**Kick-off: 1U CubeSat with four antennas, and its table stand**

University groups want one satellite that teaches on a laboratory table and can then be launched. We expect to sell 20 a year. Parts and labour should stay below €12,000 a unit. We are a small instrument workshop: two technicians assemble everything, and there is no money for dedicated moulds or dies.

**On the table**
- Antennas open, on its stand: within 550 x 550 mm and 200 mm high. It turns and lifts off by hand, and doesn't topple at 10° of tilt.
- Students brush against it. A push of 1 N upward or sideways at an antenna's end must neither buckle nor bend it.
- It runs for 8 hours at 1 W without a charger.

**In orbit**
- Radio at 437 MHz through all four antennas.
- A quarter turn about any axis within 30 s.
- At least 1.5 W with the sun square on any side or the top.
- The antennas stay shut through launch and open within 30 s of the command, at -20 °C too. One failed release element must not keep an antenna shut.

**Interfaces and rules**
- CubeSat Design Specification: 100 ± 0.1 mm across the rails, rails 113.5 mm long and 8.5 mm wide, at most 1.33 kg. Three independent power inhibits. A safety pin, at most 6.5 mm proud of the rails.
- Customers exchange boards of PC/104 outline, 95.89 x 90.17 mm; give them four places.
- The launch broker offers a plain 1U place, with 6.5 mm free beside the rails and nothing beyond their ends. We would prefer that. At a higher fare there is a 2U place with 25 mm side lanes, filled up by a spacer 100 mm wide and 1U long.
- -20 to 60 °C, vacuum, random vibration of 0.04 g²/Hz from 20 to 2,000 Hz.

**Design reasoning**

**What the brief loads**

The vibration comes to √(0.04 × 1,980) = 8.9 g rms, or 27 g at three sigma before any resonance. That sizes whatever holds the battery, the wheels and the folded antennas. On the table, the worst load is 1 N at an antenna's end.

**Antennas that students can touch**

A quarter wave at 437 MHz is 172 mm. Half-wave elements would span about 790 mm and break the table limit, so I use four quarter-wave elements, fed as a turnstile.

The obvious form is a cambered steel tape wrapped round the body, which would fit the plain 1U place. Take one 8 x 0.1 mm with 1 mm of camber. Its second moment is about 0.07 mm⁴, so 1 N at 175 mm puts some 1,650 MPa into it. It buckles long before that. I choose a square channel instead, 8.5 x 8.5 mm, folded from 0.6 mm 5052 aluminium and gilt. At its neck by the hinge, where the lower flange is missing, the section is lopsided and its effective modulus is about 6 mm³. The 1 N push has a lever of 169 mm there and gives about 28 MPa, against a yield of some 190. Each channel is 182 mm long; series capacitors on the antenna board tune out the extra length.

A channel can't be rolled, so it folds on a hinge. Upward, it would reach far above the rails. Downward, it lies on its own solar panel between the rails, but ends 72 mm past the feet and stands 11 mm outside the rails. That rules out the plain 1U place. In the 2U place the blades pass 1.4 mm outside the spacer. I propose the higher fare for an antenna that survives a classroom.

The hinge lies inside the channel. A 1.95 mm bronze pin turns in an acetal sleeve, which is pressed into a milled root. A torsion spring of 0.6 mm wire sits on the sleeve. Its rate is E·d⁴/(64·D·n) = 185,000 × 0.13/(64 × 6.2 × 6.2) = 9.7 N mm per radian. Wound 70° ahead, it gives 12 N mm open and 27 folded. The blade weighs 7 g with its middle 84 mm out, so gravity takes just under 6 N mm. The spring therefore lifts it on the table too. A silicone pad in gilt foil stops the tail and carries the radio signal. The spring presses the tail on it with 12/6.1 = 2 N in orbit, and about half that on the stand.

**Holding four blades shut**

One line round all four blades would be simple, but one snag would lose every antenna. Each blade gets its own polyethylene line, running under the base plate over a main and a spare 8.2 ohm resistor to a tension spring. The spring is drawn 5 mm at 1.1 N/mm from a preload of 2.5 N, so the line carries 8 N. At 99 mm from the hinge that holds the 7 g blade up to about 130 g, nearly five times the three-sigma level. Tying can leave the spring drawn 2 mm less; 5.8 N then holds about 95 g, or 3.5 times. Either resistor frees the blade. If all eight shared one arming switch, its failure would keep all four blades shut, so the spares have a switch and two supply contacts of their own, in a plug of ten. After the cut the spring falls back on a post and closes a contact; two contacts in series report each pair of blades. I estimate 5 to 12 s for the melt, depending on cold and battery, still to be tested.

**A frame without a five-sided block**

Milling the frame from one block would start with 3 kg of aluminium, and its inner corners would be hard to reach. I split it into two side frames, each with two rails and a wall, milled from 6061-T6 plate. A base plate and a top ring join them, with dowels and M2.5 screws. Each side frame sets the 100 mm across its own two rails; base plate and ring set the other direction. The rails are hard anodised, because they slide in the dispenser. Sheet parts are cut by laser and folded where needed. At 20 a year, with no money for dies, nothing is cast or moulded, and most small parts are bought.

Three spring-loaded plungers in the rail feet work a separation switch each. Pressed flush they still have 0.5 mm of travel, so the rails carry the load. The three switches are the three inhibits. The socket of the safety pin can't be one of them, because the pin is pulled for launch, and two switches alone would be one too few. Both side frames are milled alike, with seats for two plungers each, and the fourth foot stays empty. The plungers' clips are 3.25 mm across: 4 mm ones would leave only 0.2 mm beside the lowest board's bevelled corners, which would then need notches. The pin stands 6 mm over the rails.

**Boards, battery and sun**

Computer, radio, power and attitude boards stand on four M3 rods with 15 mm spacers. Above the top spacers there is 1.5 mm before the ring, and pins slide in the ring's holes. The height of the stack then never needs shims.

Eight hours at 1 W is 8 Wh. One 1.8 Ah cell holds 6.7 Wh and fails; two in parallel hold 13.3 Wh. At the peak of 3.5 A each cell's plug carries 1.75 A of its 3 A. A thermostat heats the cells below 5 °C.

One solar cell gives 2.4 V × 0.45 A = 1.1 W, too little, so every side and the top get two in series: 2.2 W. The four side boards share one artwork, which saves set-up cost. A 0.8 mm aluminium face sheet surrounds the 0.3 mm cells, so a folded blade lands on metal and not on glass.

**Turning without pushing on anything**

A 1 kg cube of 100 mm with open antennas has an inertia of about 2.4 × 10⁻³ kg m². A quarter turn in 30 s needs a peak rate of 0.105 rad/s and a torque of 17 µN m. Magnetic rods of 0.2 A m² in a field of 30 µT give only 6 µN m, so they can't do it alone. I use three reaction wheels, and keep two rods and a flat coil to unload them.

The turn takes 0.105 × 2.4 × 10⁻³ = 0.25 mN m s. A 22 mm stainless flywheel stores 0.62 at 6,000 rpm. The bought motor's 2 mN m is far above the need. Its own ball bearings carry the 14 g wheel, which is about 4 N at 27 g.

**Stand**

A felted disc under a 10 mm stem carries the satellite on a spigot in the base plate. Even with all the mass at the satellite's middle, 115 mm up, the 96 mm felt allows atan(48/115), or just over 22° of tilt. The feet are 58 mm over the table and the blades reach 72 mm below them, so the satellite is lifted off before folding.

**Assembly and leads**

The boards go onto the base plate first, then one side frame, the ring, the second frame and the stack's pins. The cutter board goes underneath. The antenna board comes next, with its four hinges already built. The left panel follows, and the rear one goes on last of the four sides, because the battery plugs draw out that way. The top cover closes the body. Each panel's lead has a loop, so it can come away far enough to be unplugged. The coaxial cable and the antenna board's harness cross the wheels' bay; each is tied to a top spacer, out of the wheels' reach.

**Check against the brief**

- Table room: met, 464 x 464 x 171.5 mm of 550 x 550 x 200.
- Tilt: met, 22° by calculation against 10°. Turning and lifting by hand: met, as the 7.95 mm spigot stands loose in its 8 mm socket and is free after 8 mm.
- Push of 1 N: to be tested. The neck has ample strength, but 29 N reaches the soft stop, which will give. A downward push simply folds the blade.
- Eight hours: met on rated capacity, 13.3 Wh.
- 437 MHz: to be tested after tuning.
- Quarter turn in 30 s: met by calculation, at about 40% of wheel speed.
- Sun: met, 4.5 V × 0.45 A = 2.0 W a face behind its blocking diode, before charger losses. Those and the cells' warmth may take a quarter before it falls to 1.5 W.
- Holding through launch and opening within 30 s: to be tested. One failed release element: met except in the return. A blade's two resistors share no transistor, arming switch or supply contact, and their common return has two contacts. If one of these fails, the other carries 1.8 A on a rating of 1 A, so the plug needs a third return contact. By the estimate, one set after the other takes 2 × 12 = 24 s at most.
- Rails: nominal sizes met, 100 mm across, 113.5 mm long and 8.5 mm wide, the ±0.1 mm to be measured. Pin: met, 6 mm proud. Inhibits: met in number, as three switches in series remain once the pin is pulled for launch; their working is to be tested.
- Mass: to be weighed. The estimate is 1,180 g with the stand, already below 1.33 kg.
- Four PC/104 places: met for three, and in the lowest for a board with bevelled corners. A plunger's middle lies 2.2 mm from such a corner and its clip reaches 1.6 mm, so 0.6 mm stays free without a notch. A square corner must be bevelled there, by 6.2 mm like ours. Can your customers do that?
- Plain 1U place: missed. The 2U place fits. Will you pay its higher fare?
- Temperature, vacuum and vibration: to be tested. Before that, the resonances of battery, wheels and folded blades must be worked out, and the strap's hold on the 70 g of cells, 19 N at 27 g.
- Cost: not costed, so the €12,000 is open until parts are quoted and labour is added up. Shared solar artwork, laser-cut sheet, bought small parts and the absence of tooling serve it.

Three weak spots remain. When the blade first hits its stop, its neck takes about 0.5 N m, three times the load of the 1 N push; that is still to be tested. The satellite must never be lifted by an antenna: its 10 N would put 10 × 169/6 = 280 MPa into the neck and bend it. A warning label isn't in the model yet and must be added. Tied down, it can stand only on its upper rail ends.

design.py (build123d, millimetres) builds the pieces and their assembly, and ends with product, the parts list, where each made piece names the folder of its shop programs. Its other words: bodies: what moves as one, the first standing still; joins: how the copies of a body hold; joints: a tree, each at 0 in the pose drawn; stops: copies that meet at the end of a range; followers: pushed along until they touch; springs: their two ends; cables: drawn only; order: each copy with the way it comes from, and how far; show: about six seconds of the product at work; bends: pressed aside as the other moves; yearly: how many are made in a year; spec: the ratings, loads, sizes and flows of such a product; drives: what moves each axis. Part 1 of 3:

FILE: design.py
"""A 1U CubeSat with four folding channel antennas, on its stand."""
import math

from build123d import *

# Heights named _H count from the lower ends of the rails. On a side, u runs to the right as seen from outside.

# Stand
FOOT_Z = 58  # the rails' lower ends over the table
DISC_D, DISC_RIM, DISC_HIGH, DISC_FLAT_D = 102, 1.5, 11.5, 12
FELT_D, FELT_T = 96, 1
STEM_D = 10
STUD_D, STUD_L, STUD_NECK_D, STUD_NECK_L = 6, 9, 4.6, 2  # M6
SOCKET_D, SPIGOT_PLAY, SPIGOT_L, SOCKET_BOSS_D = 8, 0.05, 8, 14

# Frame: rails to the CubeSat Design Specification
HALF, RAIL_L, RAIL_W, RAIL_R = 50, 113.5, 8.5, 1
RAIL_IN = HALF - RAIL_W
WALL_OUT = 49.5  # the walls lie behind the rails
FLOOR_H, SEAM_H, TOP_H = 5, 108.5, 111
WALL_IN, RIM_IN, BAR_IN = 45.8, 46, 39.5  # inner faces of side frames, rims and bars
RAIL_LEG_IN, BLOCK_IN, BLOCK_H, PAD_IN = 48.6, 43.1, 14.3, 47.6  # the rails are hollowed to an angle
WINDOW_U, WINDOW_TOP_H, LUG_U, LUG_W = 38.5, 89, 32, 7
PAD_U, PAD_H = -23, 31  # seat of a separation switch, mirrored at the other rail; the plunger's clip runs 1 from it, and the lever 0.8 from the stack's spacer
CORNER_R, SMALL_R, FINE_R = 3.2, 1.6, 1.1  # inside corners, for cutters of 6, 3 and 2
FRAME_SCREW_U, BASE_SCREW_H, HEAD_SUNK = 14, 9.5, 0.4  # the heads lie clear under the panels
DOWEL_D, DOWEL_CORE_D, DOWEL_L = 2, 1.8, 5
PLATE_CORNER = [(WALL_OUT, 41.3), (46.2, 41.3), (44.5, 43), (40, 43), (37.2, WALL_IN)]  # clears the rails
BASE_FLOOR_T, BASE_RIM_H, ROD_BOSS_D, BASE_LUG = 2.3, 13.5, 5.6, (38.5, 32.5)
RECESS_T, RECESS_PLAY, STEM_LAND_D, SCREW_BOSS_D = 0.8, 0.5, 12, 5.5  # the cutter board touches the base plate only round its screws
LEAD_WINDOW, SERVICE_WINDOW = (-9.5, 9.5, 12, 25), (-33, -11, -32, -23)  # edges in x and y
RING_H, RING_T, RING_PAD_T, RING_PAD_US, RING_SEAT_W = 91.4, 2.6, 5.5, (-28, 17.5), 7
BLIND_TAP, BLIND_REAM = (4.4, 5.4), (2.6, 3.2)  # depth of the full size and of the drill; the dowels are shut in
COVER_HALF, POST_CLEAR, COVER_CELL_PLAY = 49.8, 0.35, 0.5
COVER_SCREWS = [(-24, -42.5), (24, 42.5)]
COVER_POCKET_T, COVER_POCKET_PLAY = 1, 0.3
DECK_SCREW_AT, DECK_SCREW_US = 42.5, [(30,), (-30, 24)]  # on the side frames, and on the rims: one screw lies beside each antenna root
M2_CLEAR, M25_CLEAR = 2.2, 2.7
BREAK, LEAD_IN = 0.3, 0.5  # chamfers
SINK = 2.24  # a countersunk head to ISO 10642, in thread diameters

# Board stack to PC/104
BOARD_X, BOARD_Y, BOARD_T, BOARD_CHAMFER, BOARD_HOLE_D = 95.89, 90.17, 1.6, 6.2, 3.2
RODS = [(42.865, -40.005), (42.865, 40.005), (-42.865, 37.465), (-42.865, -36.195)]
BUS_PITCH, BUS_WAYS, BUS_AT = 2.54, 26, [(-37.785, 0.635), (-42.865, 0.635)]
BUS_HIGH, BUS_PIN, BUS_TAIL, BUS_SHORT_TAIL, BUS_HOLE_D, BUS_DEPTH = 10, 0.64, 11.6, 2.4, 1, 6
SPACER_D, SPACER_BORE, SPACER_L, TOP_SPACER_AF, TOP_SPACER_L, ROD_L, ROD_IN = 5, 3.2, 15, 5.5, 24, 65, 6
STACK_PIN_D, STACK_PIN_L, STACK_PIN_STUD, STACK_PIN_HOLE_D = 4, 5, 4, 4.1  # DIN 927; the stack ends 1.5 under the top ring and slides in it, as its height scatters by 1
COMPUTER_H = 14.5
RADIO_H, POWER_H, ATTITUDE_H = (COMPUTER_H + k * (BOARD_T + SPACER_L) for k in (1, 2, 3))
STACK_TOP_H = ATTITUDE_H + BOARD_T + TOP_SPACER_L
RING_SCREW_H = RING_H + RING_PAD_T / 2
DECK_H = RING_H + RING_PAD_T
DECK_TOP_H = DECK_H + BOARD_T

# Solar panels
PANEL_W, PANEL_LOW_H, PANEL_TOP_H, PANEL_R, FACE_T = 82, 7.5, 98.5, 3, 0.8
PANEL_SCREW_U, PANEL_SCREW_HS = 35.5, (11.5, 53.5, 95.5)
PANEL_SCREWS = [(s * PANEL_SCREW_U, h) for h in PANEL_SCREW_HS for s in (-1, 1)]
END_SCREWS = PANEL_SCREWS[:2] + PANEL_SCREWS[4:]  # rear panel, and under the left panel's plain face
LEFT_HEAD_SUNK = 0.1
CELL_W, CELL_HIGH, CELL_CROP, CELL_T, CELL_PLAY = 74, 38, 12, 0.3, 0.2
CELL_TOP_HS = (49.5, 92.5)
TOP_CELL_X = 4.5  # inner edge of each top cell
TAB_W, TAB_HIGH = 7, 2.6
TAB_T, TAB_FOOT, TAB_RISE, TAB_LAP = 0.1, 1.8, 0.6, 1  # a foil that climbs from its land onto the cell's face contact
LINK_TAB_US, UPPER_TAB_US, LOWER_TAB_U = (-19.5, -8, 1, 19), (-13.5, -3.5, 24), -18
CELL_LOW_H = CELL_TOP_HS[0] - CELL_HIGH
TABS = [(u, h + TAB_HIGH / 2) for h, us in zip(CELL_TOP_HS, (LINK_TAB_US, UPPER_TAB_US)) for u in us]
END_TAB = (LOWER_TAB_U, CELL_LOW_H - TAB_HIGH / 2)
SUN_W, SUN_HIGH, SUN_T, SUN_AT = 4, 2.4, 0.6, (18.5, 10)
TEST_W, TEST_HIGH, TEST_T, TEST_WAYS, TEST_PITCH, TEST_AT = 13, 2.2, 1.6, 10, 1.27, (11, 95)
TEST_LUG_W, TEST_LUG_HIGH, TEST_R = 2.5, 1, 0.5  # a lug rises from each end
TOP_BOARD_T = 2
TOP_BOARD_H = SEAM_H + COVER_POCKET_T - TOP_BOARD_T

# Antennas. Each folds down onto its own panel, between the rails, which stay free from end to end.
# Stowed, the one-piece channels stand 11 over the rails and reach 72 past the feet: no fold of them meets a plain 1U slot's 6.5 and 113.5.
# The satellite takes a 2U slot with wide side lanes (EXOpod Nova, 25); the dispenser's own 1U spacer bears on feet and plungers, and passes 1.4 inside the blades.
# Tied down, it is set on its upper rail ends, not on its stand
CHANNEL, CHANNEL_T, CHANNEL_R = 8.5, 0.6, 0.6
ANTENNA_TIP, ANTENNA_H, ANTENNA_GAP = 232, 99.4, 0.6
ANTENNA_US = (22, -22, 22, -22)  # middle of the channel on the sides -y, +x, +y, -x
FACE_OUT = WALL_OUT + BOARD_T + FACE_T
HINGE_AT, HINGE_H = FACE_OUT + ANTENNA_GAP + CHANNEL / 2, ANTENNA_H + CHANNEL / 2  # the hinge lies inside the channel
FOLD = round(90 + math.degrees(ANTENNA_GAP / (HINGE_H - PANEL_LOW_H)), 2)  # the blade meets the face sheet's lower edge, clear of the sunk cells
TAIL_X, HEEL_X = WALL_OUT + ANTENNA_GAP - HINGE_AT, -5  # the tail's lower corner is cropped to swing past the wall
FLANGE_X, RELIEF_W, RELIEF_DEEP = 6.5, 0.8, 0.5  # the lower flange begins ahead of the root; the two reliefs have round ends and lie apart
TIP_R = 0.8  # no sharp corner on a blade that is handled
EYE_D, EYE_H = 1.6, 4.4  # takes the hold-down line under the base plate
EYELET_D, EYELET_T, EYELET_RIM_D, EYELET_R = 1.5, 0.2, 2.5, 0.3  # DIN 7340 A; the line bears on its rolled rim
ROOT_W, NOSE_R, ROOT_SLOT_W, ROOT_SLOT_X = 6.7, 3.4, 4.7, -3.7  # the fixed half of the hinge
ROOT_FOOT_XS, ROOT_STEP = (-11.5, -25.5), 1.5
BUFFER_X, BUFFER_L, BUFFER_T, BUFFER_W = -6.1, 3, 3, 5  # stop and radio contact: its rubber takes the spring's 32 mJ within 14 degrees, at 0.5 N m
ROOT_SCREW_ATS = (42, 35)  # from the middle
NOTCH_W, NOTCH_H = 9.5, 97.5  # an air gap round the root, and room for the blade's tail as it sinks into the buffer
SLEEVE_D, SLEEVE_TIGHT, SLEEVE_L = 5, 0.04, 7  # bush, thrust faces and the spring's arbor in one: no metal rubs on metal
PIVOT_D, PIVOT_PLAY, PIN_HEAD_D, PIN_HEAD_T, PIN_END_PLAY, PIN_END_L = 2, 0.05, 3, 0.4, 0.2, 1.1  # the web is too thin to sink the head in
WIRE_D, COIL_R, COIL_PITCH, COIL_TURNS, PRELOAD = 0.6, 3.1, 0.62, 6, 70  # 12 N mm open and 27 folded, against 5.6 of the blade's weight
FIXED_LEG, MOVING_LEG = 3.8, 8
DECK_HALF, STANDOFF_AF, STANDOFF_STUD = 45.5, 4, 5

# Hold-down, under the base plate: each blade has a line of its own, from its eye over a main and a spare burn resistor and round a guide post to a spring.
# Cut at either resistor, the blade's end of it is threaded through nothing
CUTTER_T, CUTTER_OUT, CUTTER_EDGE, CUTTER_HOLE_D = 1, 44, (14, 31), 13
CUTTER_SCREWS = [(8, -30), (30, -8), (-8, 30), (-30, 8)]
LINE_D, LINE_BEND, BURNER_ATS, BEND_AT = 0.5, 45, (42.3, 39), 34.5  # from the middle
KEEPER_AT, LINE_REACH, TENSION_BODY, TENSION_PULL = 25.5, 37, (2.5, 16.5), 5  # from the spring's anchor; tied, the spring is drawn that far off its keeper post, give or take 2
TENSION_D, TENSION_WIRE, TENSION_Z = 3.2, 0.5, 1.7  # 2.5 N on the keeper; tied, 8 N in spring and line, and 2 N on each resistor
LOOP_W, LOOP_TIP_R, LOOP_ANGLE = 4.4, 0.3, 20  # wider than the keeper's head and flange: tied, it touches neither at any height
POST_SHANK_D, POST_HOLE_D, POST_FLANGE_D, POST_NECK_D, POST_HEAD_D, POST_RIM_T, POST_HIGH, POST_R = 2, 2.1, 3.4, 1.6, 2.8, 0.5, 2.8, 0.2
BURNER_D, BURNER_L, BURNER_SPAN, BURNER_LIFT = 1.8, 3.4, 5.6, 1

# Separation plungers and their switches
PLUNGER_AT, STROKE, OVERTRAVEL = 45, 2.5, 0.5  # flush after its stroke, it can still go further: the feet carry the load
TRAVEL = STROKE + OVERTRAVEL
SEPARATIONS = [(0, 1), (1, 1), (0, -1)]  # side frame of each plunger and its switch, and -1 at the mirrored seat; the fourth foot stays empty
CLIP_GROOVE_D, CLIP_D, CLIP_T, CLIP_GROOVE_W = 1.2, 3.25, 0.3, 0.35  # DIN 6799 1.2; a plunger's clip passes 0.6 from the computer board's bevelled corner
HEAD_BORE_D, HEAD_BORE_H, SPRING_BORE_D, SPRING_BORE_H, GUIDE_D = 4, 4.5, 3, 12, 2
PLUNGER_HEAD_D, PLUNGER_NOSE_R, PLUNGER_STEM_D, PLUNGER_TIP_H = 3.85, 1.5, 1.95, 16.8
PLUNGER_SHOULDER_H, PLUNGER_GROOVE_H = HEAD_BORE_H - TRAVEL, BLOCK_H + CLIP_T - CLIP_GROOVE_W
SPRING_D, SPRING_WIRE, SPRING_COILS, SPRING_FREE = 2.8, 0.3, 12, 14.5
SPRING_FITTED = SPRING_BORE_H - PLUNGER_SHOULDER_H
SWITCH_U, SWITCH_H, SWITCH_HEAD_SUNK = -31, 25.7, 0.2
SWITCH_L, SWITCH_HIGH, SWITCH_T, SWITCH_BELOW, SWITCH_PITCH, SWITCH_HOLE_D = 12.8, 6.5, 5.8, 1.5, 6.5, 2
LEVER_HINGE, LEVER_L, LEVER_W, LEVER_T, LEVER_SLOPE, LEVER_ROLL_R = (-5.4, 5.3), 21.5, 2.8, 0.3, 9.5, 0.6
TERMINAL_PITCH, TERMINAL_L = 5.08, 3

# Safety pin in a switched 2.5 mm jack; a charging plug in its place keeps the satellite safe too
JACK_Y, JACK_L, JACK_W, JACK_BORE_D, JACK_DEPTH = 28, 14, 6, 2.5, 12.5
JACK_NOSE_D, JACK_NOSE_L = 4, 4  # reaches through the panel, so that a standard 2.5 mm plug, 11.5 long, goes right home
SAFETY_H = POWER_H + BOARD_T + JACK_W / 2
SAFETY_HOLE_D, SAFETY_D, SAFETY_HEAD_D, SAFETY_HEAD_L = 5, 2.45, 7, 3  # fully in, it stands 6 over the rails; the CubeSat Design Specification allows 6.5
SAFETY_NOSE_D, SAFETY_NOSE_L = 0.9, 1.4
DETENT_AT, DETENT_D, DETENT_FLAT, DETENT_RAMP = 3, 1.85, 0.6, 0.3  # from the pin's tip
TAG_W, TAG_L, TAG_T = 12, 45, 0.5
SAFETY_TIP_X = BOARD_X / 2 + JACK_NOSE_L - JACK_DEPTH
SAFETY_L, SAFETY_PULL = 13.5, 35

# Battery
POUCH_L, POUCH_W, POUCH_T, POUCH_GUARD_L = 51.5, 34, 10, 4.5
POUCHES = [(-4, -17.5), (-4, 17.5)]
STRAP_X, STRAP_W, STRAP_T, STRAP_R, STRAP_IN, STRAP_HIGH, STRAP_END, STRAP_SCREW_Y = -6, 24, 1, 1, 35.5, 11, 44, 40.7
STRAP_SCREW_X = 7  # off the middle, so that the nuts stand clear of the panels' plugs
STRAP_HOLES = [(s * STRAP_SCREW_X, -s * STRAP_SCREW_Y) for s in (1, -1)]
STRAP_SCREWS = [(STRAP_X + x, y) for x, y in STRAP_HOLES]
FOAM_W, FOAM_L, FOAM_T, SIDE_FOAM_L = STRAP_W + 2, 67, 1.5, 8

# Attitude unit
CRADLE_AT, CRADLE_T, CRADLE_R = (-2, 4), 2, 2
CRADLE_LOW, CRADLE_HIGH = -17, 15  # the flat base, in x and y
CRADLE_FACE = CRADLE_HIGH + CRADLE_R + CRADLE_T
FLANGE_W, WHEEL_Z, X_WHEEL_Y, Y_WHEEL_X = 20, 14, -4, -6
RISER_W, SHELF_Z, SHELF_R, Z_WHEEL_AT = 11, 11, 10, (7.5, -34)
CRADLE_SCREWS = [(-12, -12), (-12, 3), (3, -4)]
MOTOR_D, MOTOR_L, MOTOR_PILOT_D, MOTOR_PILOT_L, MOTOR_PCD, MOTOR_THREAD_L, PILOT_PLAY = 20, 10, 5, 1, 12, 5, 0.2
SHAFT_D, SHAFT_L, SHAFT_PLAY, SHAFT_FLAT, SHAFT_FLAT_L = 3, 9.5, 0.02, 1.2, 5
WHEEL_D, WHEEL_W, WHEEL_RECESS_D, WHEEL_RECESS_L = 22, 6.5, 17, 2.5
GRUB_Z, GRUB_L, GRUB_THREAD_R = 4.5, 5, 7  # two set screws face each other for balance
TORQUER_L, TORQUER_D, TORQUER_CORE_D, TORQUER_BLOCK, TORQUER_BLOCK_L = 60, 9, 5.7, 10, 6
TORQUERS = [(2, 39, 0), (41.5, 0, 90)]  # x, y, turn
TORQUER_SCREW_X = (TORQUER_L - TORQUER_BLOCK_L) / 2
COIL_OUT_D, COIL_IN_D, COIL_HIGH = 56, 44, 3

# Keyed 1.25 mm sockets with their plugs, and U.FL sockets: ways, x, y, turn, on the underside. Unturned, the lead leaves toward -y
PLUG_PITCH, PLUG_MARGIN, PLUG_HIGH, PLUG_BACK, PLUG_MOUTH, PLUG_OUT = 1.25, 3, 3.4, 1.6, 2.6, 4
WING_W, WING_L, WING_HIGH = 1.7, 2.6, 2.8  # a socket's two solder tabs
COAX_BASE, COAX_D, COAX_HIGH, COAX_OUT = 3, 2, 2.4, 4
PANEL_SOCKET = (4, 12, 40, -90, True)
TOP_SOCKET = (2, 0, 12, 0, True)
POWER_SOCKETS = {"front panel": (4, -8, -32, 0, True), "rear panel": (4, 33, -8, 90, True), "back panel": (4, 8, 32, 180, True), "left panel": (4, -27, 32, 180, True),
                 "switch 1": (2, -19, -34, 0, True), "switch 2": (2, 19, 34, 180, True), "switch 3": (2, 19, -34, 0, True)}
ATTITUDE_SOCKETS = {"x wheel": (8, 27, -29, 180, False), "y wheel": (8, 22, 22, -90, False), "z wheel": (8, -20, -30, 90, False), "deck": (2, -30, -28, 0, False),
                    "x rod": (2, -25, 22, 180, False), "y rod": (2, 30, -39, 90, False), "coil": (2, -29, -18, 180, False)}
DECK_SOCKETS = {"bus": (2, -33, -16, 0, True), "top panel": (2, 0, -16, 180, False)}
COMPUTER_SOCKETS, CUTTER_SOCKETS = {"cutters": (10, 31, 8, 180, True)}, {"computer": (10, 0, 16, 180, False)}
SERVICE_WAYS, SERVICE_AT, SERVICE_YS, SERVICE_HIGH = 10, (-22, -27, 0, True), (-2.6, 1.1), 4.7  # upright, reached through the base plate
CELL_SOCKETS = [(26, -29.25, 90, False), (26, 5.75, 90, False)]  # JST XH, by its first pin; both open toward the rear
XH_PITCH, XH_W, XH_HIGH, XH_BACK, XH_MOUTH, XH_OUT, XH_TAIL = 2.5, 7.4, 6.1, 2.2, 9.2, 11.5, 3.4
RADIO_COAX, DECK_COAX = (24, -30, 0, False), (33, -6, 0, True)

# The two leads that cross the wheels' bay are tied to the top spacers in its front corners, out of reach of the wheels
TIED_D, TIE_H, TIE_HEADING, TIE_W, TIE_T, TIE_HEAD = 1.8, 81, 210, 2.5, 1, (5, 3.6, 4.7)
TIED_AT = TOP_SPACER_AF / 2 + TIED_D / 2

ON_FLOOR = (Align.CENTER, Align.CENTER, Align.MIN)
HANGING = (Align.CENTER, Align.CENTER, Align.MAX)
SAT = Pos(0, 0, FOOT_Z)
FLIP = Rot(0, 180, 0)


# Places
def side(k, distance):
    """Side k (0 is -y, then anticlockwise) at that distance from the middle: x is u, y is the height, z points out."""
    return Rot(0, 0, 90 * k) * Plane.XZ.offset(distance).location


def hinge(k):
    """The hinge of the antenna on side k: x points out along the antenna, y up, z toward the channel's web."""
    return side(k, HINGE_AT) * Pos(ANTENNA_US[k], HINGE_H) * Rot(0, -90, 0)


def on_board(x, y, turn, under, thickness=BOARD_T):
    return Pos(x, y, 0 if under else thickness) * Rot(0, 0, turn) * (FLIP if under else Location())


def plan(place):
    return place.position.X, place.position.Y


ROOT_SCREWS = [[plan(side(k, distance) * Pos(u, 0)) for distance in ROOT_SCREW_ATS] for k, u in enumerate(ANTENNA_US)]
DECK_SCREWS = [plan(side(k, DECK_SCREW_AT) * Pos(u, 0)) for k in range(4) for u in DECK_SCREW_US[k % 2]]
CELL_SOCKET_PINS = [plan(on_board(*at) * Pos(k * XH_PITCH, 0)) for at in CELL_SOCKETS for k in (0, 1)]
LOOP_TIP_X = KEEPER_AT + (POST_NECK_D / 2 - LOOP_TIP_R) / math.sin(math.radians(LOOP_ANGLE))
GUIDE_R = (POST_NECK_D + LINE_D) / 2


def line_place(k):
    """The anchor of antenna k's spring, under the cutter board: x runs along the spring to the line's bend, z down."""
    return on_board(*plan(side(k, BEND_AT) * Pos(ANTENNA_US[k], 0)), 90 + 90 * k + math.copysign(LINE_BEND, ANTENNA_US[k]), True) * Pos(-LINE_REACH, 0)


def line_posts(k):
    """Anchor, keeper, and the guide inside the line's bend."""
    u = ANTENNA_US[k]
    guide = side(k, BEND_AT + GUIDE_R * math.tan(math.radians(LINE_BEND / 2))) * Pos(u - math.copysign(GUIDE_R, u), 0)
    return [plan(place) for place in (line_place(k), line_place(k) * Pos(KEEPER_AT, 0), guide)]


LINES = [line_place(k) for k in range(4)]
POSTS = [post for k in range(4) for post in line_posts(k)]
BURNERS = [(*plan(side(k, distance) * Pos(u, 0)), 90 * k + math.copysign(90, u)) for k, u in enumerate(ANTENNA_US) for distance in BURNER_ATS]  # across the line: x, y, turn
TORQUER_SCREWS = [plan(Pos(x, y) * Rot(0, 0, turn) * Pos(s * TORQUER_SCREW_X, 0)) for x, y, turn in TORQUERS for s in (-1, 1)]
CRADLE_HOLES = [(CRADLE_AT[0] + x, CRADLE_AT[1] + y) for x, y in CRADLE_SCREWS]
MOTOR_SEATS = [Plane((CRADLE_FACE, X_WHEEL_Y, WHEEL_Z), (0, 0, 1), (-1, 0, 0)).location,
               Plane((Y_WHEEL_X, CRADLE_FACE, WHEEL_Z), (0, 0, 1), (0, -1, 0)).location,
               Plane((*Z_WHEEL_AT, SHELF_Z), (0, -1, 0), (0, 0, 1)).location]
MOTOR_SCREWS = [plan(Rot(0, 0, a) * Pos(MOTOR_PCD / 2, 0)) for a in (0, 120, 240)]


# Sketches that several pieces share
def span(x0, x1, y0, y1):
    """A rectangle by its edges."""
    with BuildSketch(mode=Mode.PRIVATE) as shape:
        with Locations(((x0 + x1) / 2, (y0 + y1) / 2)):
            Rectangle(abs(x1 - x0), abs(y1 - y0))
    return shape.sketch


def sharp_corners(sketch, outer):
    """The sketch's outer corners, or its inner ones."""
    for face in sketch.faces():
        for vertex in face.vertices():
            ways = [edge.tangent_at(t) * (1 - 2 * t) for edge in face.edges() for t in (0, 1) if (edge @ t - Vector(vertex)).length < 1e-6]
            between = ways[0] + ways[1]
            if between.length > 0.05 and face.is_inside(Vector(vertex) + between.normalized() * 0.02) == outer:
                yield vertex


def rounded(sketch, outer=0.0, inner=0.0):
    """The sketch with its outer and its inner corners rounded."""
    with BuildSketch(mode=Mode.PRIVATE) as shape:
        add(sketch)
        for radius, kind in ((outer, True), (inner, False)):
            if radius:
                fillet(list(sharp_corners(shape.sketch_local, kind)), radius)
    return shape.sketch


def four_corners(corner):
    """An outline that is symmetric about both axes, from its points in the first quadrant."""
    upper = corner + [(-x, y) for x, y in corner[::-1]]
    return upper + [(-x, -y) for x, y in upper]


def plate_outline():
    with BuildSketch(mode=Mode.PRIVATE) as outline:
        Polygon(*four_corners(PLATE_CORNER), align=None)
    return rounded(outline.sketch, inner=CORNER_R)


def notched_square(half, radius):
    """A square that clears the rails' four posts."""
    notch = RAIL_IN - POST_CLEAR
    with BuildSketch(mode=Mode.PRIVATE) as outline:
        Polygon(*four_corners([(half, notch), (notch, notch), (notch, half)]), align=None)
    return rounded(outline.sketch, inner=radius)


def cell_outline(play=0.0):
    """A cell with its long edge on the x axis and its cropped corners toward -y."""
    half, low, crop = CELL_W / 2 + play, -CELL_HIGH - play, CELL_CROP + play * (2 - math.sqrt(2))
    with BuildSketch(mode=Mode.PRIVATE) as outline:
        Polygon((half, play), (-half, play), (-half, low + crop), (crop - half, low), (half - crop, low), (half, low + crop), align=None)
    return outline.sketch


def panel_outline():
    return rounded(span(-PANEL_W / 2, PANEL_W / 2, PANEL_LOW_H, PANEL_TOP_H), outer=PANEL_R)


def bent_section(points, thickness, radius):
    """The section of a sheet whose middle line runs through those corners."""
    with BuildSketch(mode=Mode.PRIVATE) as section:
        with BuildLine():
            FilletPolyline(*points, radius=radius + thickness / 2)
        trace(line_width=thickness)
    return section.sketch


def turned(points):
    """The solid that the profile (radius, z) sweeps about z."""
    with BuildPart(mode=Mode.PRIVATE) as piece:
        with BuildSketch(Plane.XZ):
            Polygon(*points, align=None)
        revolve(axis=Axis.Z)
    return piece.part


# Stand
DOME_R = ((DISC_D / 2) ** 2 - (DISC_FLAT_D / 2) ** 2) / (2 * (DISC_HIGH - DISC_RIM))


def make_stand_disc():
    with BuildPart() as disc:
        with BuildSketch(Plane.XZ):
            with BuildLine():
                Polyline((DISC_FLAT_D / 2, DISC_HIGH), (0, DISC_HIGH), (0, 0), (DISC_D / 2, 0), (DISC_D / 2, DISC_RIM))
                RadiusArc((DISC_D / 2, DISC_RIM), (DISC_FLAT_D / 2, DISC_HIGH), -round(DOME_R))
            make_face()
        revolve(axis=Axis.Z)
        Hole(STUD_D / 2)
    return disc.part


STEM_L = FOOT_Z + FLOOR_H - FELT_T - DISC_HIGH
SPIGOT_R = (SOCKET_D - SPIGOT_PLAY) / 2
STEM_PROFILE = [(0, -STUD_L), (STUD_NECK_D / 2, -STUD_L), (STUD_D / 2, (STUD_D - STUD_NECK_D) / 2 - STUD_L), (STUD_D / 2, -STUD_NECK_L), (STUD_NECK_D / 2, -STUD_NECK_L), (STUD_NECK_D / 2, 0),
                (STEM_D / 2, 0), (STEM_D / 2, STEM_L), (SPIGOT_R, STEM_L), (SPIGOT_R, STEM_L + SPIGOT_L - LEAD_IN), (SPIGOT_R - LEAD_IN, STEM_L + SPIGOT_L), (0, STEM_L + SPIGOT_L)]


def make_stand_stem():
    with BuildPart() as stem:
        add(turned(STEM_PROFILE))
    return stem.part


def make_felt_pad():
    with BuildPart() as pad:
        Cylinder(FELT_D / 2, FELT_T, align=ON_FLOOR)
    return pad.part


# Frame
def side_window():
    middle = PANEL_SCREW_HS[1]
    with BuildSketch(mode=Mode.PRIVATE) as window:
        add(span(-WINDOW_U, WINDOW_U, BLOCK_H, WINDOW_TOP_H))
        for s in (-1, 1):
            add(span(s * HALF, -s * PAD_U, 0, PAD_H), mode=Mode.SUBTRACT)
            add(span(s * LUG_U, s * HALF, middle - LUG_W / 2, middle + LUG_W / 2), mode=Mode.SUBTRACT)
    return rounded(window.sketch, outer=CORNER_R, inner=CORNER_R)


def antenna_notch(u):
    return rounded(span(u - NOTCH_W / 2, u + NOTCH_W / 2, NOTCH_H, RAIL_L), outer=SMALL_R)


def rail_hollow(low):
    return rounded(span(-RAIL_LEG_IN, RAIL_LEG_IN, low, SEAM_H), outer=SMALL_R)


def switch_seat(s):
    return rounded(span(-s * RAIL_LEG_IN, s * (PAD_U + 2 * CORNER_R), BLOCK_H, PAD_H + CORNER_R), outer=SMALL_R)


FRAME_SCREWS = [(s * FRAME_SCREW_U, h) for h in (BASE_SCREW_H, RING_SCREW_H) for s in (-1, 1)]
FRAME_DOWELS = [(0, BASE_SCREW_H), (0, RING_SCREW_H)]
SWITCH_SCREWS = [(SWITCH_U + s * SWITCH_PITCH / 2, SWITCH_H) for s in (-1, 1)]


def make_side_frame():
    """Two rails and the wall between them; z = 0 is the rails' outer face."""
    inside = Plane.XY.offset(-RAIL_W)
    with BuildPart() as frame:
        with BuildSketch(inside):
            add(span(-RAIL_IN, RAIL_IN, FLOOR_H, SEAM_H))
            for s in (-1, 1):
                add(span(s * RAIL_IN, s * HALF, 0, RAIL_L))
        extrude(amount=RAIL_W)
        fillet([e for e in frame.edges().filter_by(Axis.Y).group_by(Axis.Z)[-1] if abs(e.center().X) > WALL_OUT], RAIL_R)
        with BuildSketch():
            add(span(-RAIL_IN, RAIL_IN, 0, RAIL_L))
        extrude(amount=WALL_OUT - HALF, mode=Mode.SUBTRACT)
        with BuildSketch(inside):  # room for the base plate's corners
            add(rail_hollow(FLOOR_H))
        extrude(amount=BLOCK_IN - RAIL_IN, mode=Mode.SUBTRACT)
        with BuildSketch(inside):  # the wall's inner face, and the hollow of the rails
            add(span(-RAIL_IN, RAIL_IN, 0, RAIL_L))
            add(rail_hollow(BLOCK_H))
        extrude(amount=WALL_IN - RAIL_IN, mode=Mode.SUBTRACT)
        with BuildSketch(inside):  # seats of the switches
            for s in (-1, 1):
                add(switch_seat(s))
        extrude(amount=PAD_IN - RAIL_IN, mode=Mode.SUBTRACT)
        with BuildSketch():
            add(side_window())
            add(antenna_notch(ANTENNA_US[0]))
            with Locations(*PANEL_SCREWS):
                Circle(2 / 2)  # M2
            with Locations(*FRAME_DOWELS):
                Circle(DOWEL_D / 2)
        extrude(amount=-RAIL_W, mode=Mode.SUBTRACT)
        with Locations(*[(u, h, WALL_OUT - HALF) for u, h in FRAME_SCREWS]):
            CounterSinkHole(M25_CLEAR / 2, SINK * 2.5 / 2 + HEAD_SUNK, RAIL_W, 90)
        with Locations(*[(s * u, h, WALL_OUT - HALF) for s in (-1, 1) for u, h in SWITCH_SCREWS]):
            CounterSinkHole(M2_CLEAR / 2, SINK * 2 / 2 + SWITCH_HEAD_SUNK, RAIL_W, 90)
        with Locations(*[Plane((s * PLUNGER_AT, 0, PLUNGER_AT - HALF), z_dir=(0, 1, 0)) for s in (-1, 1)]):
            for bore, depth in ((HEAD_BORE_D, HEAD_BORE_H), (SPRING_BORE_D, SPRING_BORE_H), (GUIDE_D, BLOCK_H + 1)):
                Cylinder(bore / 2, depth, align=ON_FLOOR, mode=Mode.SUBTRACT)
    return frame.part


def edge_holes(h, low, high):
    """The holes in the four edges of a plate between two heights: side, u, height, diameter, tapped."""
    holes = [(k, u, h, 2.5, True) for k in (0, 2) for u in (-FRAME_SCREW_U, FRAME_SCREW_U)] + [(k, 0, h, DOWEL_D, False) for k in (0, 2)]
    return holes + [(k, u, at, 2, True) for k in (1, 3) for u, at in END_SCREWS if low < at < high]


BASE_EDGE_HOLES = edge_holes(BASE_SCREW_H, FLOOR_H, BASE_RIM_H)
RING_EDGE_HOLES = edge_holes(RING_SCREW_H, RING_H, SEAM_H)


def edge_place(k, u, h, foot):
    return side(k, WALL_OUT if k % 2 else WALL_IN) * Pos(u, h - foot)


def blind_hole(d, core, full, drilled):
    """A tapped or reamed hole down from z = 0, with the rest of its drilled core and the drill's point."""
    return turned([(0, 0), (d / 2, 0), (d / 2, -full), (core / 2, -full), (core / 2, -drilled), (0, -drilled - 0.3 * core)])


def base_pocket():
    with BuildSketch(mode=Mode.PRIVATE) as pocket:
        Polygon(*four_corners([(RIM_IN, BASE_LUG[1]), BASE_LUG, (BASE_LUG[0], BAR_IN)]), align=None)
        Circle(SOCKET_BOSS_D / 2, mode=Mode.SUBTRACT)
        with Locations(*CUTTER_SCREWS):
            Circle(SCREW_BOSS_D / 2, mode=Mode.SUBTRACT)
    return rounded(pocket.sketch, outer=CORNER_R, inner=CORNER_R)


def cutter_outline(play=0.0):
    """A band along the diagonal, between the two pairs of antennas."""
    out, (near, far) = CUTTER_OUT + play, (edge + s * play * (math.sqrt(2) - 1) for edge, s in zip(CUTTER_EDGE, (-1, 1)))
    end = [(near, -out), (far, -out), (out, -far), (out, -near)]
    with BuildSketch(mode=Mode.PRIVATE) as outline:
        Polygon(*end, *[(-x, -y) for x, y in end], align=None)
    return outline.sketch


def base_recess():
    with BuildSketch(mode=Mode.PRIVATE) as recess:
        add(rounded(cutter_outline(RECESS_PLAY), outer=CORNER_R))
        Circle(STEM_LAND_D / 2, mode=Mode.SUBTRACT)
        with Locations(*CUTTER_SCREWS):
            Circle(SCREW_BOSS_D / 2, mode=Mode.SUBTRACT)
    return recess.sketch


def base_windows():
    return [rounded(span(*edges), outer=CORNER_R) for edges in (LEAD_WINDOW, SERVICE_WINDOW)]


def make_base_plate():
    with BuildPart() as base:
        extrude(plate_outline(), amount=BASE_RIM_H - FLOOR_H, dir=(0, 0, 1))
        with BuildSketch(Plane.XY.offset(BASE_FLOOR_T)):
            add(base_pocket())
        extrude(amount=BASE_RIM_H, mode=Mode.SUBTRACT)
        with Locations(*RODS):
            Cylinder(ROD_BOSS_D / 2, COMPUTER_H - FLOOR_H, align=ON_FLOOR)
            Hole(3 / 2)  # M3
        Hole(SOCKET_D / 2)
        chamfer(base.faces().sort_by(Axis.Z)[0].inner_wires().sort_by(SortBy.LENGTH)[-1].edges(), LEAD_IN)
        extrude(base_recess(), amount=RECESS_T, dir=(0, 0, 1), mode=Mode.SUBTRACT)
        for window in base_windows():
            extrude(window, amount=BASE_FLOOR_T, dir=(0, 0, 1), mode=Mode.SUBTRACT)
        with Locations(*[Pos(x, y) * FLIP for x, y in CUTTER_SCREWS]):
            add(blind_hole(2, 1.6, *BLIND_TAP), mode=Mode.SUBTRACT)  # M2
        for k, u, h, d, tapped in BASE_EDGE_HOLES:
            with Locations(edge_place(k, u, h, FLOOR_H)):
                if not tapped:
                    add(blind_hole(d, DOWEL_CORE_D, *BLIND_REAM), mode=Mode.SUBTRACT)
                elif k % 2:
                    add(blind_hole(d, 1.6, *BLIND_TAP), mode=Mode.SUBTRACT)
                else:
                    Cylinder(d / 2, WALL_IN - BAR_IN, align=HANGING, mode=Mode.SUBTRACT)
    return base.part


RIM_THREAD_L = WALL_OUT - RIM_IN + 1.2  # through the rim and a seat's fillet


def ring_window():
    return rounded(span(-BAR_IN, BAR_IN, -BAR_IN, BAR_IN), outer=CORNER_R)


def ring_rims():
    with BuildSketch(mode=Mode.PRIVATE) as rims:
        for s in (-1, 1):
            add(span(s * RIM_IN, s * WALL_OUT, -PLATE_CORNER[0][1], PLATE_CORNER[0][1]))
    return rims.sketch


def ring_pads():
    """What carries the antenna board, with the rims."""
    with BuildSketch(mode=Mode.PRIVATE) as pads:
        add(ring_rims())
        for k in range(4):
            seats = [(u - RING_SEAT_W / 2, u + RING_SEAT_W / 2) for u in DECK_SCREW_US[k % 2]]
            for us in seats if k % 2 else [*seats, RING_PAD_US]:
                add(Rot(0, 0, 90 * k) * span(*us, -BAR_IN, -RIM_IN if k % 2 else -WALL_IN))
    return rounded(pads.sketch, inner=CORNER_R)


def make_top_ring():
    with BuildPart() as ring:
        with BuildSketch():
            add(plate_outline())
            add(ring_window(), mode=Mode.SUBTRACT)
        extrude(amount=RING_T)
        extrude(ring_pads(), amount=RING_PAD_T, dir=(0, 0, 1))
        extrude(ring_rims(), amount=SEAM_H - RING_H, dir=(0, 0, 1))
        for k in (1, 3):
            with Locations(edge_place(k, ANTENNA_US[k], NOTCH_H, RING_H)):
                Box(NOTCH_W, SEAM_H - NOTCH_H, WALL_OUT - RIM_IN, align=(Align.CENTER, Align.MIN, Align.MAX), mode=Mode.SUBTRACT)
        with Locations(*RODS):
            Hole(STACK_PIN_HOLE_D / 2)
        with Locations(*COVER_SCREWS, *DECK_SCREWS):
            Hole(2 / 2)  # M2
        for k, u, h, d, tapped in RING_EDGE_HOLES:
            with Locations(edge_place(k, u, h, RING_H)):
                if tapped:
                    Cylinder(d / 2, RIM_THREAD_L if k % 2 else WALL_IN - BAR_IN, align=HANGING, mode=Mode.SUBTRACT)
                else:
                    add(blind_hole(d, DOWEL_CORE_D, *BLIND_REAM), mode=Mode.SUBTRACT)
    return ring.part


TOP_CELLS = [Rot(0, 0, turn) * Pos(0, -TOP_CELL_X) for turn in (90, -90)]
TOP_TABS = [cell * Pos(u, TAB_HIGH / 2) for cell in TOP_CELLS for u in LINK_TAB_US]


def cover_windows():
    with BuildSketch(mode=Mode.PRIVATE) as windows:
        with Locations(*TOP_CELLS):
            add(cell_outline(COVER_CELL_PLAY))
        with Locations(*TOP_TABS):
            Rectangle(TAB_W + 2 * COVER_CELL_PLAY - 0.2, TAB_HIGH + 2 * COVER_CELL_PLAY)
    return rounded(windows.sketch, outer=FINE_R)


def cover_pocket():
    half = DECK_HALF + COVER_POCKET_PLAY
    return rounded(span(-half, half, -half, half), outer=CORNER_R)


def make_top_cover():
    with BuildPart() as cover:
        with BuildSketch():
            add(notched_square(COVER_HALF, FINE_R))
            add(cover_windows(), mode=Mode.SUBTRACT)
        extrude(amount=TOP_H - SEAM_H)
        extrude(cover_pocket(), amount=COVER_POCKET_T, dir=(0, 0, 1), mode=Mode.SUBTRACT)
        with Locations(*[(x, y, TOP_H - SEAM_H) for x, y in COVER_SCREWS]):
            CounterSinkHole(M2_CLEAR / 2, SINK * 2 / 2, TOP_H - SEAM_H, 90)
    return cover.part


# Solar panels: x is u, y is the height, z points out
def test_socket_outline(play=0.0):
    half, top = TEST_W / 2 + play, TEST_HIGH / 2 + play
    with BuildSketch(mode=Mode.PRIVATE) as outline:
        Rectangle(2 * half, 2 * top)
        for s in (-1, 1):
            add(span(s * half, s * (half - TEST_LUG_W - 2 * play), 0, top + TEST_LUG_HIGH))
    return rounded(outline.sketch, outer=TEST_R + play)


def face_sheet(holes):
    with BuildPart() as sheet:
        with BuildSketch():
            add(panel_outline())
            with Locations(*[(0, h) for h in CELL_TOP_HS]):
                add(cell_outline(CELL_PLAY), mode=Mode.SUBTRACT)
            for places, wide, high in (([*TABS, END_TAB], TAB_W, TAB_HIGH), ([SUN_AT], SUN_W, SUN_HIGH)):
                with Locations(*places):
                    Rectangle(wide + 2 * CELL_PLAY, high + 2 * CELL_PLAY, mode=Mode.SUBTRACT)
            with Locations(TEST_AT):
                add(test_socket_outline(CELL_PLAY), mode=Mode.SUBTRACT)
            for place, d in holes:
                with Locations(place):
                    Circle(d / 2, mode=Mode.SUBTRACT)
        extrude(amount=FACE_T)
    return sheet.part


SAFETY_HOLE = ((JACK_Y, SAFETY_H), SAFETY_HOLE_D)


def make_screwed_face_sheet():
    return face_sheet([(place, M2_CLEAR) for place in PANEL_SCREWS])


def make_plain_face_sheet():
    return face_sheet([])


def make_rear_face_sheet():
    with BuildPart() as sheet:
        add(face_sheet([(place, M2_CLEAR) for place in END_SCREWS] + [SAFETY_HOLE]))
        with BuildSketch():  # the jack's hole opens into the lower cell's window
            add(span(JACK_Y - SAFETY_HOLE_D / 2, JACK_Y + SAFETY_HOLE_D / 2, CELL_TOP_HS[0], SAFETY_H))
        extrude(amount=FACE_T, mode=Mode.SUBTRACT)
    return sheet.part


def make_side_solar_board():
    with BuildPart() as board:
        extrude(panel_outline(), amount=BOARD_T, dir=(0, 0, 1))
        with Locations(*PANEL_SCREWS):
            Hole(M2_CLEAR / 2)
        with Locations(SAFETY_HOLE[0]):
            Hole(SAFETY_HOLE_D / 2)
    return board.part


def make_left_solar_board():
    with BuildPart() as board:
        add(make_side_solar_board())
        with Locations(*[(u, h, BOARD_T) for u, h in END_SCREWS]):
            CounterSinkHole(M2_CLEAR / 2, SINK * 2 / 2 + LEFT_HEAD_SUNK, BOARD_T, 90)
    return board.part


def deck_outline():
    return notched_square(DECK_HALF, FINE_R)


def make_top_solar_board():
    with BuildPart() as board:
        extrude(deck_outline(), amount=TOP_BOARD_T, dir=(0, 0, 1))
        with Locations(*COVER_SCREWS):
            Hole(M2_CLEAR / 2)
    return board.part


def make_solar_cell():
    with BuildPart() as cell:
        extrude(cell_outline(), amount=CELL_T, dir=(0, 0, 1))
    return cell.part


def make_cell_tab():
    """The cell's edge lies on its -y side."""
    heel = TAB_HIGH / 2 - TAB_FOOT
    underside = [(TAB_HIGH / 2, 0), (heel, 0), (heel - TAB_RISE, CELL_T), (-TAB_HIGH / 2 - TAB_LAP, CELL_T)]
    with BuildPart() as tab:
        with BuildSketch(Plane.YZ):
            Polygon(*underside[::-1], *[(y, z + TAB_T) for y, z in underside], align=None)
        extrude(amount=TAB_W / 2, both=True)
    return tab.part


def make_end_tab():
    with BuildPart() as tab:
        Box(TAB_W, TAB_HIGH, TAB_T, align=ON_FLOOR)
    return tab.part


def make_sun_sensor():
    with BuildPart() as sensor:
        Box(SUN_W, SUN_HIGH, SUN_T, align=ON_FLOOR)
    return sensor.part


def make_test_socket():
    with BuildPart() as socket:
        extrude(test_socket_outline(), amount=TEST_T, dir=(0, 0, 1))
        with Locations((0, 0, TEST_T)), GridLocations(TEST_PITCH, 0, TEST_WAYS, 1):
            Box(0.5, 0.5, TEST_T - 0.4, align=HANGING, mode=Mode.SUBTRACT)
    return socket.part


# Antennas: the origin lies on the hinge, x points out, y up, z toward the web
ANTENNA_END_X, EYE_X = ANTENNA_TIP - HINGE_AT, HINGE_H - EYE_H
CHANNEL_IN = CHANNEL / 2 - CHANNEL_T
CHANNEL_FLAT = CHANNEL_IN - CHANNEL_R  # where the bends begin
RELIEF_AT = CHANNEL_FLAT - RELIEF_DEEP + RELIEF_W / 2  # the middle of a relief's round end
DECK_Y, ROOT_TOP = DECK_TOP_H - HINGE_H, CHANNEL_IN - BUFFER_T
ROOT_FOOT_T = ROOT_TOP - DECK_Y
EYE = Location((EYE_X, (CHANNEL_T - CHANNEL) / 2, 0), (90, 0, 0))


def antenna_heel():
    """What is cropped from the tail of web and ear."""
    with BuildSketch(mode=Mode.PRIVATE) as heel:
        Polygon((TAIL_X, 0), (TAIL_X, -CHANNEL / 2), (HEEL_X, -CHANNEL / 2), align=None)
    return heel.sketch


def antenna_ear():
    """The flat of the ear that hangs from the upper flange, opposite the web."""
    with BuildSketch(mode=Mode.PRIVATE) as ear:
        add(span(TAIL_X, NOSE_R, 0, CHANNEL_FLAT))
        add(span(TAIL_X, 0, -NOSE_R, 0))
        add(Circle(NOSE_R, mode=Mode.PRIVATE) & span(0, NOSE_R, -NOSE_R, 0))
        add(antenna_heel(), mode=Mode.SUBTRACT)
    return ear.sketch


def make_antenna():
    """A folded channel; its web and an ear carry the hinge pin, and the upper flange's tail is its stop."""
    half, middle = CHANNEL / 2, (CHANNEL - CHANNEL_T) / 2
    with BuildPart() as antenna:
        with BuildSketch(Plane.YZ.offset(TAIL_X)):
            add(bent_section([(-middle, -half), (-middle, middle), (middle, middle), (middle, -half)], CHANNEL_T, CHANNEL_R))
        extrude(amount=ANTENNA_END_X - TAIL_X)
        fillet(antenna.edges().group_by(Axis.X)[-1].group_by(Axis.Z)[0], TIP_R)
        with BuildSketch():  # room for the root
            add(span(TAIL_X, FLANGE_X, -half, -RELIEF_AT))
            with Locations((FLANGE_X - RELIEF_W / 2, -RELIEF_AT)):
                Circle(RELIEF_W / 2)
        extrude(amount=half, both=True, mode=Mode.SUBTRACT)
        with BuildSketch(Plane.XY.offset(CHANNEL_IN)):  # the web runs on flat beside it
            add(span(TAIL_X, FLANGE_X - RELIEF_W, -half, 0))
        extrude(amount=CHANNEL_T)
        with BuildSketch(Plane.XY.offset(-half)):  # the upper flange's edge makes way for the ear
            add(span(TAIL_X, NOSE_R + RELIEF_W, 0, half))
        extrude(amount=half - RELIEF_AT, mode=Mode.SUBTRACT)
        with Locations(Location((NOSE_R + RELIEF_W / 2, middle, -RELIEF_AT), (90, 0, 0))):
            Cylinder(RELIEF_W / 2, CHANNEL_T, mode=Mode.SUBTRACT)
        with BuildSketch(Plane.YZ.offset(TAIL_X)):
            add(bent_section([(middle, 0), (middle, -middle), (0, -middle)], CHANNEL_T, CHANNEL_R))
        extrude(amount=NOSE_R - TAIL_X)
        with BuildSketch(Plane.XY.offset(-half)):
            add(antenna_ear())
        extrude(amount=CHANNEL_T)
        extrude(antenna_heel(), amount=half, both=True, mode=Mode.SUBTRACT)
        Cylinder(PIVOT_D / 2, CHANNEL, mode=Mode.SUBTRACT)
        with Locations(EYE):
            Cylinder(EYE_D / 2, CHANNEL_T, mode=Mode.SUBTRACT)
    return antenna.part


def make_eyelet():
    """As set; z = 0 is the middle of the sheet."""
    grip, bore = CHANNEL_T / 2, EYELET_D / 2 - EYELET_T
    rim = [(bore, grip + EYELET_T), (EYELET_RIM_D / 2, grip + EYELET_T), (EYELET_RIM_D / 2, grip), (EYELET_D / 2, grip)]
    with BuildPart() as eyelet:
        add(turned(rim + [(r, -z) for r, z in rim[::-1]]))
        fillet(eyelet.edges().filter_by(GeomType.CIRCLE).group_by(SortBy.RADIUS)[0], EYELET_R)
    return eyelet.part


def on_nose(x, y):
    """Where a straight edge from that point behind the hinge runs into the root's nose."""
    return plan(Rot(0, 0, math.degrees(math.atan2(y, x) - math.copysign(math.acos(NOSE_R / math.hypot(x, y)), y))) * Pos(NOSE_R, 0))


def root_outline():
    (front, back), nape, chin = ROOT_FOOT_XS, (ROOT_SLOT_X, ROOT_TOP), (ROOT_SLOT_X, -CHANNEL / 2)
    with BuildSketch(mode=Mode.PRIVATE) as outline:
        with BuildLine():
            Polyline(on_nose(*nape), nape, (back, ROOT_TOP), (back, DECK_Y), (front, DECK_Y), (front + ROOT_STEP, chin[1]), chin, on_nose(*chin))
            ThreePointArc(on_nose(*chin), (NOSE_R, 0), on_nose(*nape))
        make_face()
    return rounded(outline.sketch, inner=SMALL_R)


ROOT_HOLES = [Location((distance - HINGE_AT, DECK_Y, 0), (90, 0, 0)) for distance in ROOT_SCREW_ATS]


def make_antenna_root():
    """It stands on the antenna board and feeds the blade, through the buffer on its back."""
    with BuildPart() as root:
        extrude(root_outline(), amount=ROOT_W / 2, both=True)
        with BuildSketch():  # the spring's slot
            add(span(ROOT_SLOT_X, CHANNEL, -CHANNEL, CHANNEL))
        extrude(amount=ROOT_SLOT_W / 2, both=True, mode=Mode.SUBTRACT)
        Hole(SLEEVE_D / 2)
        with Locations(*ROOT_HOLES):
            Cylinder(2 / 2, ROOT_FOOT_T, align=HANGING, mode=Mode.SUBTRACT)  # M2
    return root.part


def make_antenna_buffer():
    """It stands on its y = 0 face."""
    with BuildPart() as buffer:
        Box(BUFFER_L, BUFFER_T, BUFFER_W, align=(Align.CENTER, Align.MIN, Align.CENTER))
        fillet(buffer.edges().filter_by(Axis.Z), BREAK)
    return buffer.part

def make_hinge_sleeve():
    with BuildPart() as sleeve:
        Cylinder((SLEEVE_D + SLEEVE_TIGHT) / 2, SLEEVE_L)
        chamfer(sleeve.edges().group_by(Axis.Z)[-1], BREAK)
        Hole(PIVOT_D / 2)
    return sleeve.part


PIN_R, PIN_GROOVE_Z = (PIVOT_D - PIVOT_PLAY) / 2, CHANNEL + PIN_END_PLAY
PIN_L = PIN_GROOVE_Z + CLIP_GROOVE_W + PIN_END_L
HINGE_PIN_PROFILE = [(0, -PIN_HEAD_T), (PIN_HEAD_D / 2, -PIN_HEAD_T), (PIN_HEAD_D / 2, 0), (PIN_R, 0), (PIN_R, PIN_GROOVE_Z), (CLIP_GROOVE_D / 2, PIN_GROOVE_Z),
                     (CLIP_GROOVE_D / 2, PIN_GROOVE_Z + CLIP_GROOVE_W), (PIN_R, PIN_GROOVE_Z + CLIP_GROOVE_W), (PIN_R, PIN_L - BREAK), (PIN_R - BREAK, PIN_L), (0, PIN_L)]


def make_hinge_pin():
    """z = 0 is the underside of its head."""
    with BuildPart() as pin:
        add(turned(HINGE_PIN_PROFILE))
    return pin.part


# The fixed leg leans on the back of the root's slot, the moving leg lifts the upper flange
LEG_HEADING = 90 - math.degrees((-ROOT_SLOT_X - COIL_R - WIRE_D / 2) / FIXED_LEG)
LIFT_HEADING = math.degrees((CHANNEL_IN - COIL_R - WIRE_D / 2) / MOVING_LEG)
COIL_ANGLE = 360 * COIL_TURNS + LEG_HEADING - LIFT_HEADING
COIL_L = COIL_PITCH * COIL_ANGLE / 360
LEG_ROOT, LIFT_ROOT = Rot(0, 0, LEG_HEADING) * Pos(0, COIL_R, COIL_L / 2), Rot(0, 0, LIFT_HEADING) * Pos(0, COIL_R, -COIL_L / 2)
LEG_TIP, LIFT_TIP = LEG_ROOT * Pos(-FIXED_LEG, 0), LIFT_ROOT * Pos(MOVING_LEG, 0)


def make_antenna_spring():
    with BuildPart() as spring:
        with BuildSketch():
            Circle(COIL_R + WIRE_D / 2 + 0.01)
            Circle(COIL_R - WIRE_D / 2 - 0.01, mode=Mode.SUBTRACT)
        extrude(amount=(COIL_L + WIRE_D) / 2 + 0.01, both=True)
        for place, length in ((LEG_ROOT * Rot(0, -90, 0), FIXED_LEG), (LIFT_ROOT * Rot(0, 90, 0), MOVING_LEG)):
            with Locations(place):
                Cylinder(WIRE_D / 2, length, align=ON_FLOOR)
    return spring.part


def make_antenna_board():
    with BuildPart() as board:
        extrude(deck_outline(), amount=BOARD_T, dir=(0, 0, 1))
        with Locations(*COVER_SCREWS, *DECK_SCREWS, *sum(ROOT_SCREWS, [])):
            Hole(M2_CLEAR / 2)
    return board.part


# Hold-down
def make_cutter_board():
    with BuildPart() as board:
        extrude(cutter_outline(), amount=CUTTER_T, dir=(0, 0, 1))
        Hole(CUTTER_HOLE_D / 2)
        with Locations(*CUTTER_SCREWS):
            Hole(M2_CLEAR / 2)
        with Locations(*POSTS):
            Hole(POST_HOLE_D / 2)
    return board.part


def make_line_post():
    """A turret terminal; z = 0 is the board's face."""
    head = POST_HIGH - POST_RIM_T
    with BuildPart() as post:
        add(turned([(0, -CUTTER_T), (POST_SHANK_D / 2, -CUTTER_T), (POST_SHANK_D / 2, 0), (POST_FLANGE_D / 2, 0), (POST_FLANGE_D / 2, POST_RIM_T), (POST_NECK_D / 2, POST_RIM_T),
                    (POST_NECK_D / 2, head), (POST_HEAD_D / 2, head), (POST_HEAD_D / 2, POST_HIGH), (0, POST_HIGH)]))
        fillet(post.edges().filter_by(GeomType.CIRCLE).filter_by(lambda edge: math.isclose(edge.radius, POST_HEAD_D / 2)), POST_R)
    return post.part


def spring_loops(wire):
    """The room in both loops of a line spring, widened by that much. The long one seats on its post in a V, whose tip leaves the line free."""
    bore, radius, lean = TENSION_D / 2 - TENSION_WIRE, LOOP_W / 2, math.radians(LOOP_ANGLE)
    shoulder = KEEPER_AT - (radius - POST_NECK_D / 2) / math.sin(lean)
    ends = [(x + (r + wire) * math.sin(lean), (r + wire) * math.cos(lean)) for x, r in ((shoulder, radius), (LOOP_TIP_X, LOOP_TIP_R))]
    with BuildSketch(mode=Mode.PRIVATE) as loops:
        for x0, x1, r in ((bore - POST_NECK_D / 2, TENSION_BODY[0], bore), (TENSION_BODY[1] + radius - TENSION_WIRE / 2, shoulder, radius)):
            with Locations(((x0 + x1) / 2, 0)):
                SlotCenterToCenter(x1 - x0, 2 * (r + wire))
        Polygon(*[(x, -y) for x, y in ends], *ends[::-1], align=None)
        with Locations((LOOP_TIP_X, 0)):
            Circle(LOOP_TIP_R + wire)
    return loops.sketch


def make_line_spring():
    with BuildPart() as spring:
        with BuildSketch(Plane.YZ.offset(TENSION_BODY[0])):
            Circle(TENSION_D / 2)
            Circle(TENSION_D / 2 - TENSION_WIRE, mode=Mode.SUBTRACT)
        extrude(amount=TENSION_BODY[1] - TENSION_BODY[0])
        with BuildSketch():
            add(spring_loops(TENSION_WIRE))
            add(spring_loops(0), mode=Mode.SUBTRACT)
            add(span(*TENSION_BODY, -TENSION_D, TENSION_D), mode=Mode.SUBTRACT)
        extrude(amount=TENSION_WIRE / 2, both=True)
    return spring.part


def make_burn_resistor():
    """It lies along y, on its two formed leads."""
    with BuildPart() as resistor:
        with Locations(Location((0, 0, BURNER_D / 2 + BURNER_LIFT), (90, 0, 0))):
            Cylinder(BURNER_D / 2, BURNER_L)
            Cylinder(0.25, BURNER_SPAN)
        with GridLocations(0, BURNER_SPAN, 1, 2):
            Box(0.6, 0.6, BURNER_LIFT + BURNER_D / 2 + 0.3, align=ON_FLOOR)
    return resistor.part


# Separation plunger: z = 0 is the rail's end
PLUNGER_PROFILE = [(0, -STROKE), (PLUNGER_HEAD_D / 2, -STROKE), (PLUNGER_HEAD_D / 2, PLUNGER_SHOULDER_H), (PLUNGER_STEM_D / 2, PLUNGER_SHOULDER_H),
                   (PLUNGER_STEM_D / 2, PLUNGER_GROOVE_H), (CLIP_GROOVE_D / 2, PLUNGER_GROOVE_H), (CLIP_GROOVE_D / 2, PLUNGER_GROOVE_H + CLIP_GROOVE_W), (PLUNGER_STEM_D / 2, PLUNGER_GROOVE_H + CLIP_GROOVE_W),
                   (PLUNGER_STEM_D / 2, PLUNGER_TIP_H - BREAK), (PLUNGER_STEM_D / 2 - BREAK, PLUNGER_TIP_H), (0, PLUNGER_TIP_H)]


def make_plunger():
    with BuildPart() as plunger:
        add(turned(PLUNGER_PROFILE))
        fillet(plunger.edges().group_by(Axis.Z)[0], PLUNGER_NOSE_R)
    return plunger.part


def make_plunger_spring():
    with BuildPart() as spring:
        Cylinder(SPRING_D / 2, SPRING_FITTED, align=ON_FLOOR)
        Hole(SPRING_D / 2 - SPRING_WIRE)
    return spring.part


def make_switch_case():
    top = SWITCH_HIGH - SWITCH_BELOW
    with BuildPart() as case:
        with BuildSketch() as outline:
            add(span(-SWITCH_L / 2, SWITCH_L / 2, -SWITCH_BELOW, top))
            chamfer(outline.vertices(), 0.4)
            with GridLocations(SWITCH_PITCH, 0, 2, 1):
                Circle(SWITCH_HOLE_D / 2, mode=Mode.SUBTRACT)
        extrude(amount=SWITCH_T)
        with Locations((*LEVER_HINGE, SWITCH_T / 2)):
            Cylinder(LEVER_ROLL_R + 0.05, LEVER_W + 0.2, mode=Mode.SUBTRACT)
        with Locations((0, -SWITCH_BELOW - TERMINAL_L / 2, SWITCH_T / 2)), GridLocations(TERMINAL_PITCH, 0, 3, 1):
            Box(0.5, TERMINAL_L, 1.2)
    return case.part


def make_switch_lever():
    with BuildPart() as lever:
        with Locations(Location((*LEVER_HINGE, SWITCH_T / 2), (0, 0, LEVER_SLOPE))):
            Cylinder(LEVER_ROLL_R, LEVER_W)
            Box(LEVER_L, LEVER_T, LEVER_W, align=(Align.MIN, Align.CENTER, Align.CENTER))
    return lever.part


# Safety pin: z = 0 is its tip
DETENT_EDGE = DETENT_FLAT / 2 + DETENT_RAMP
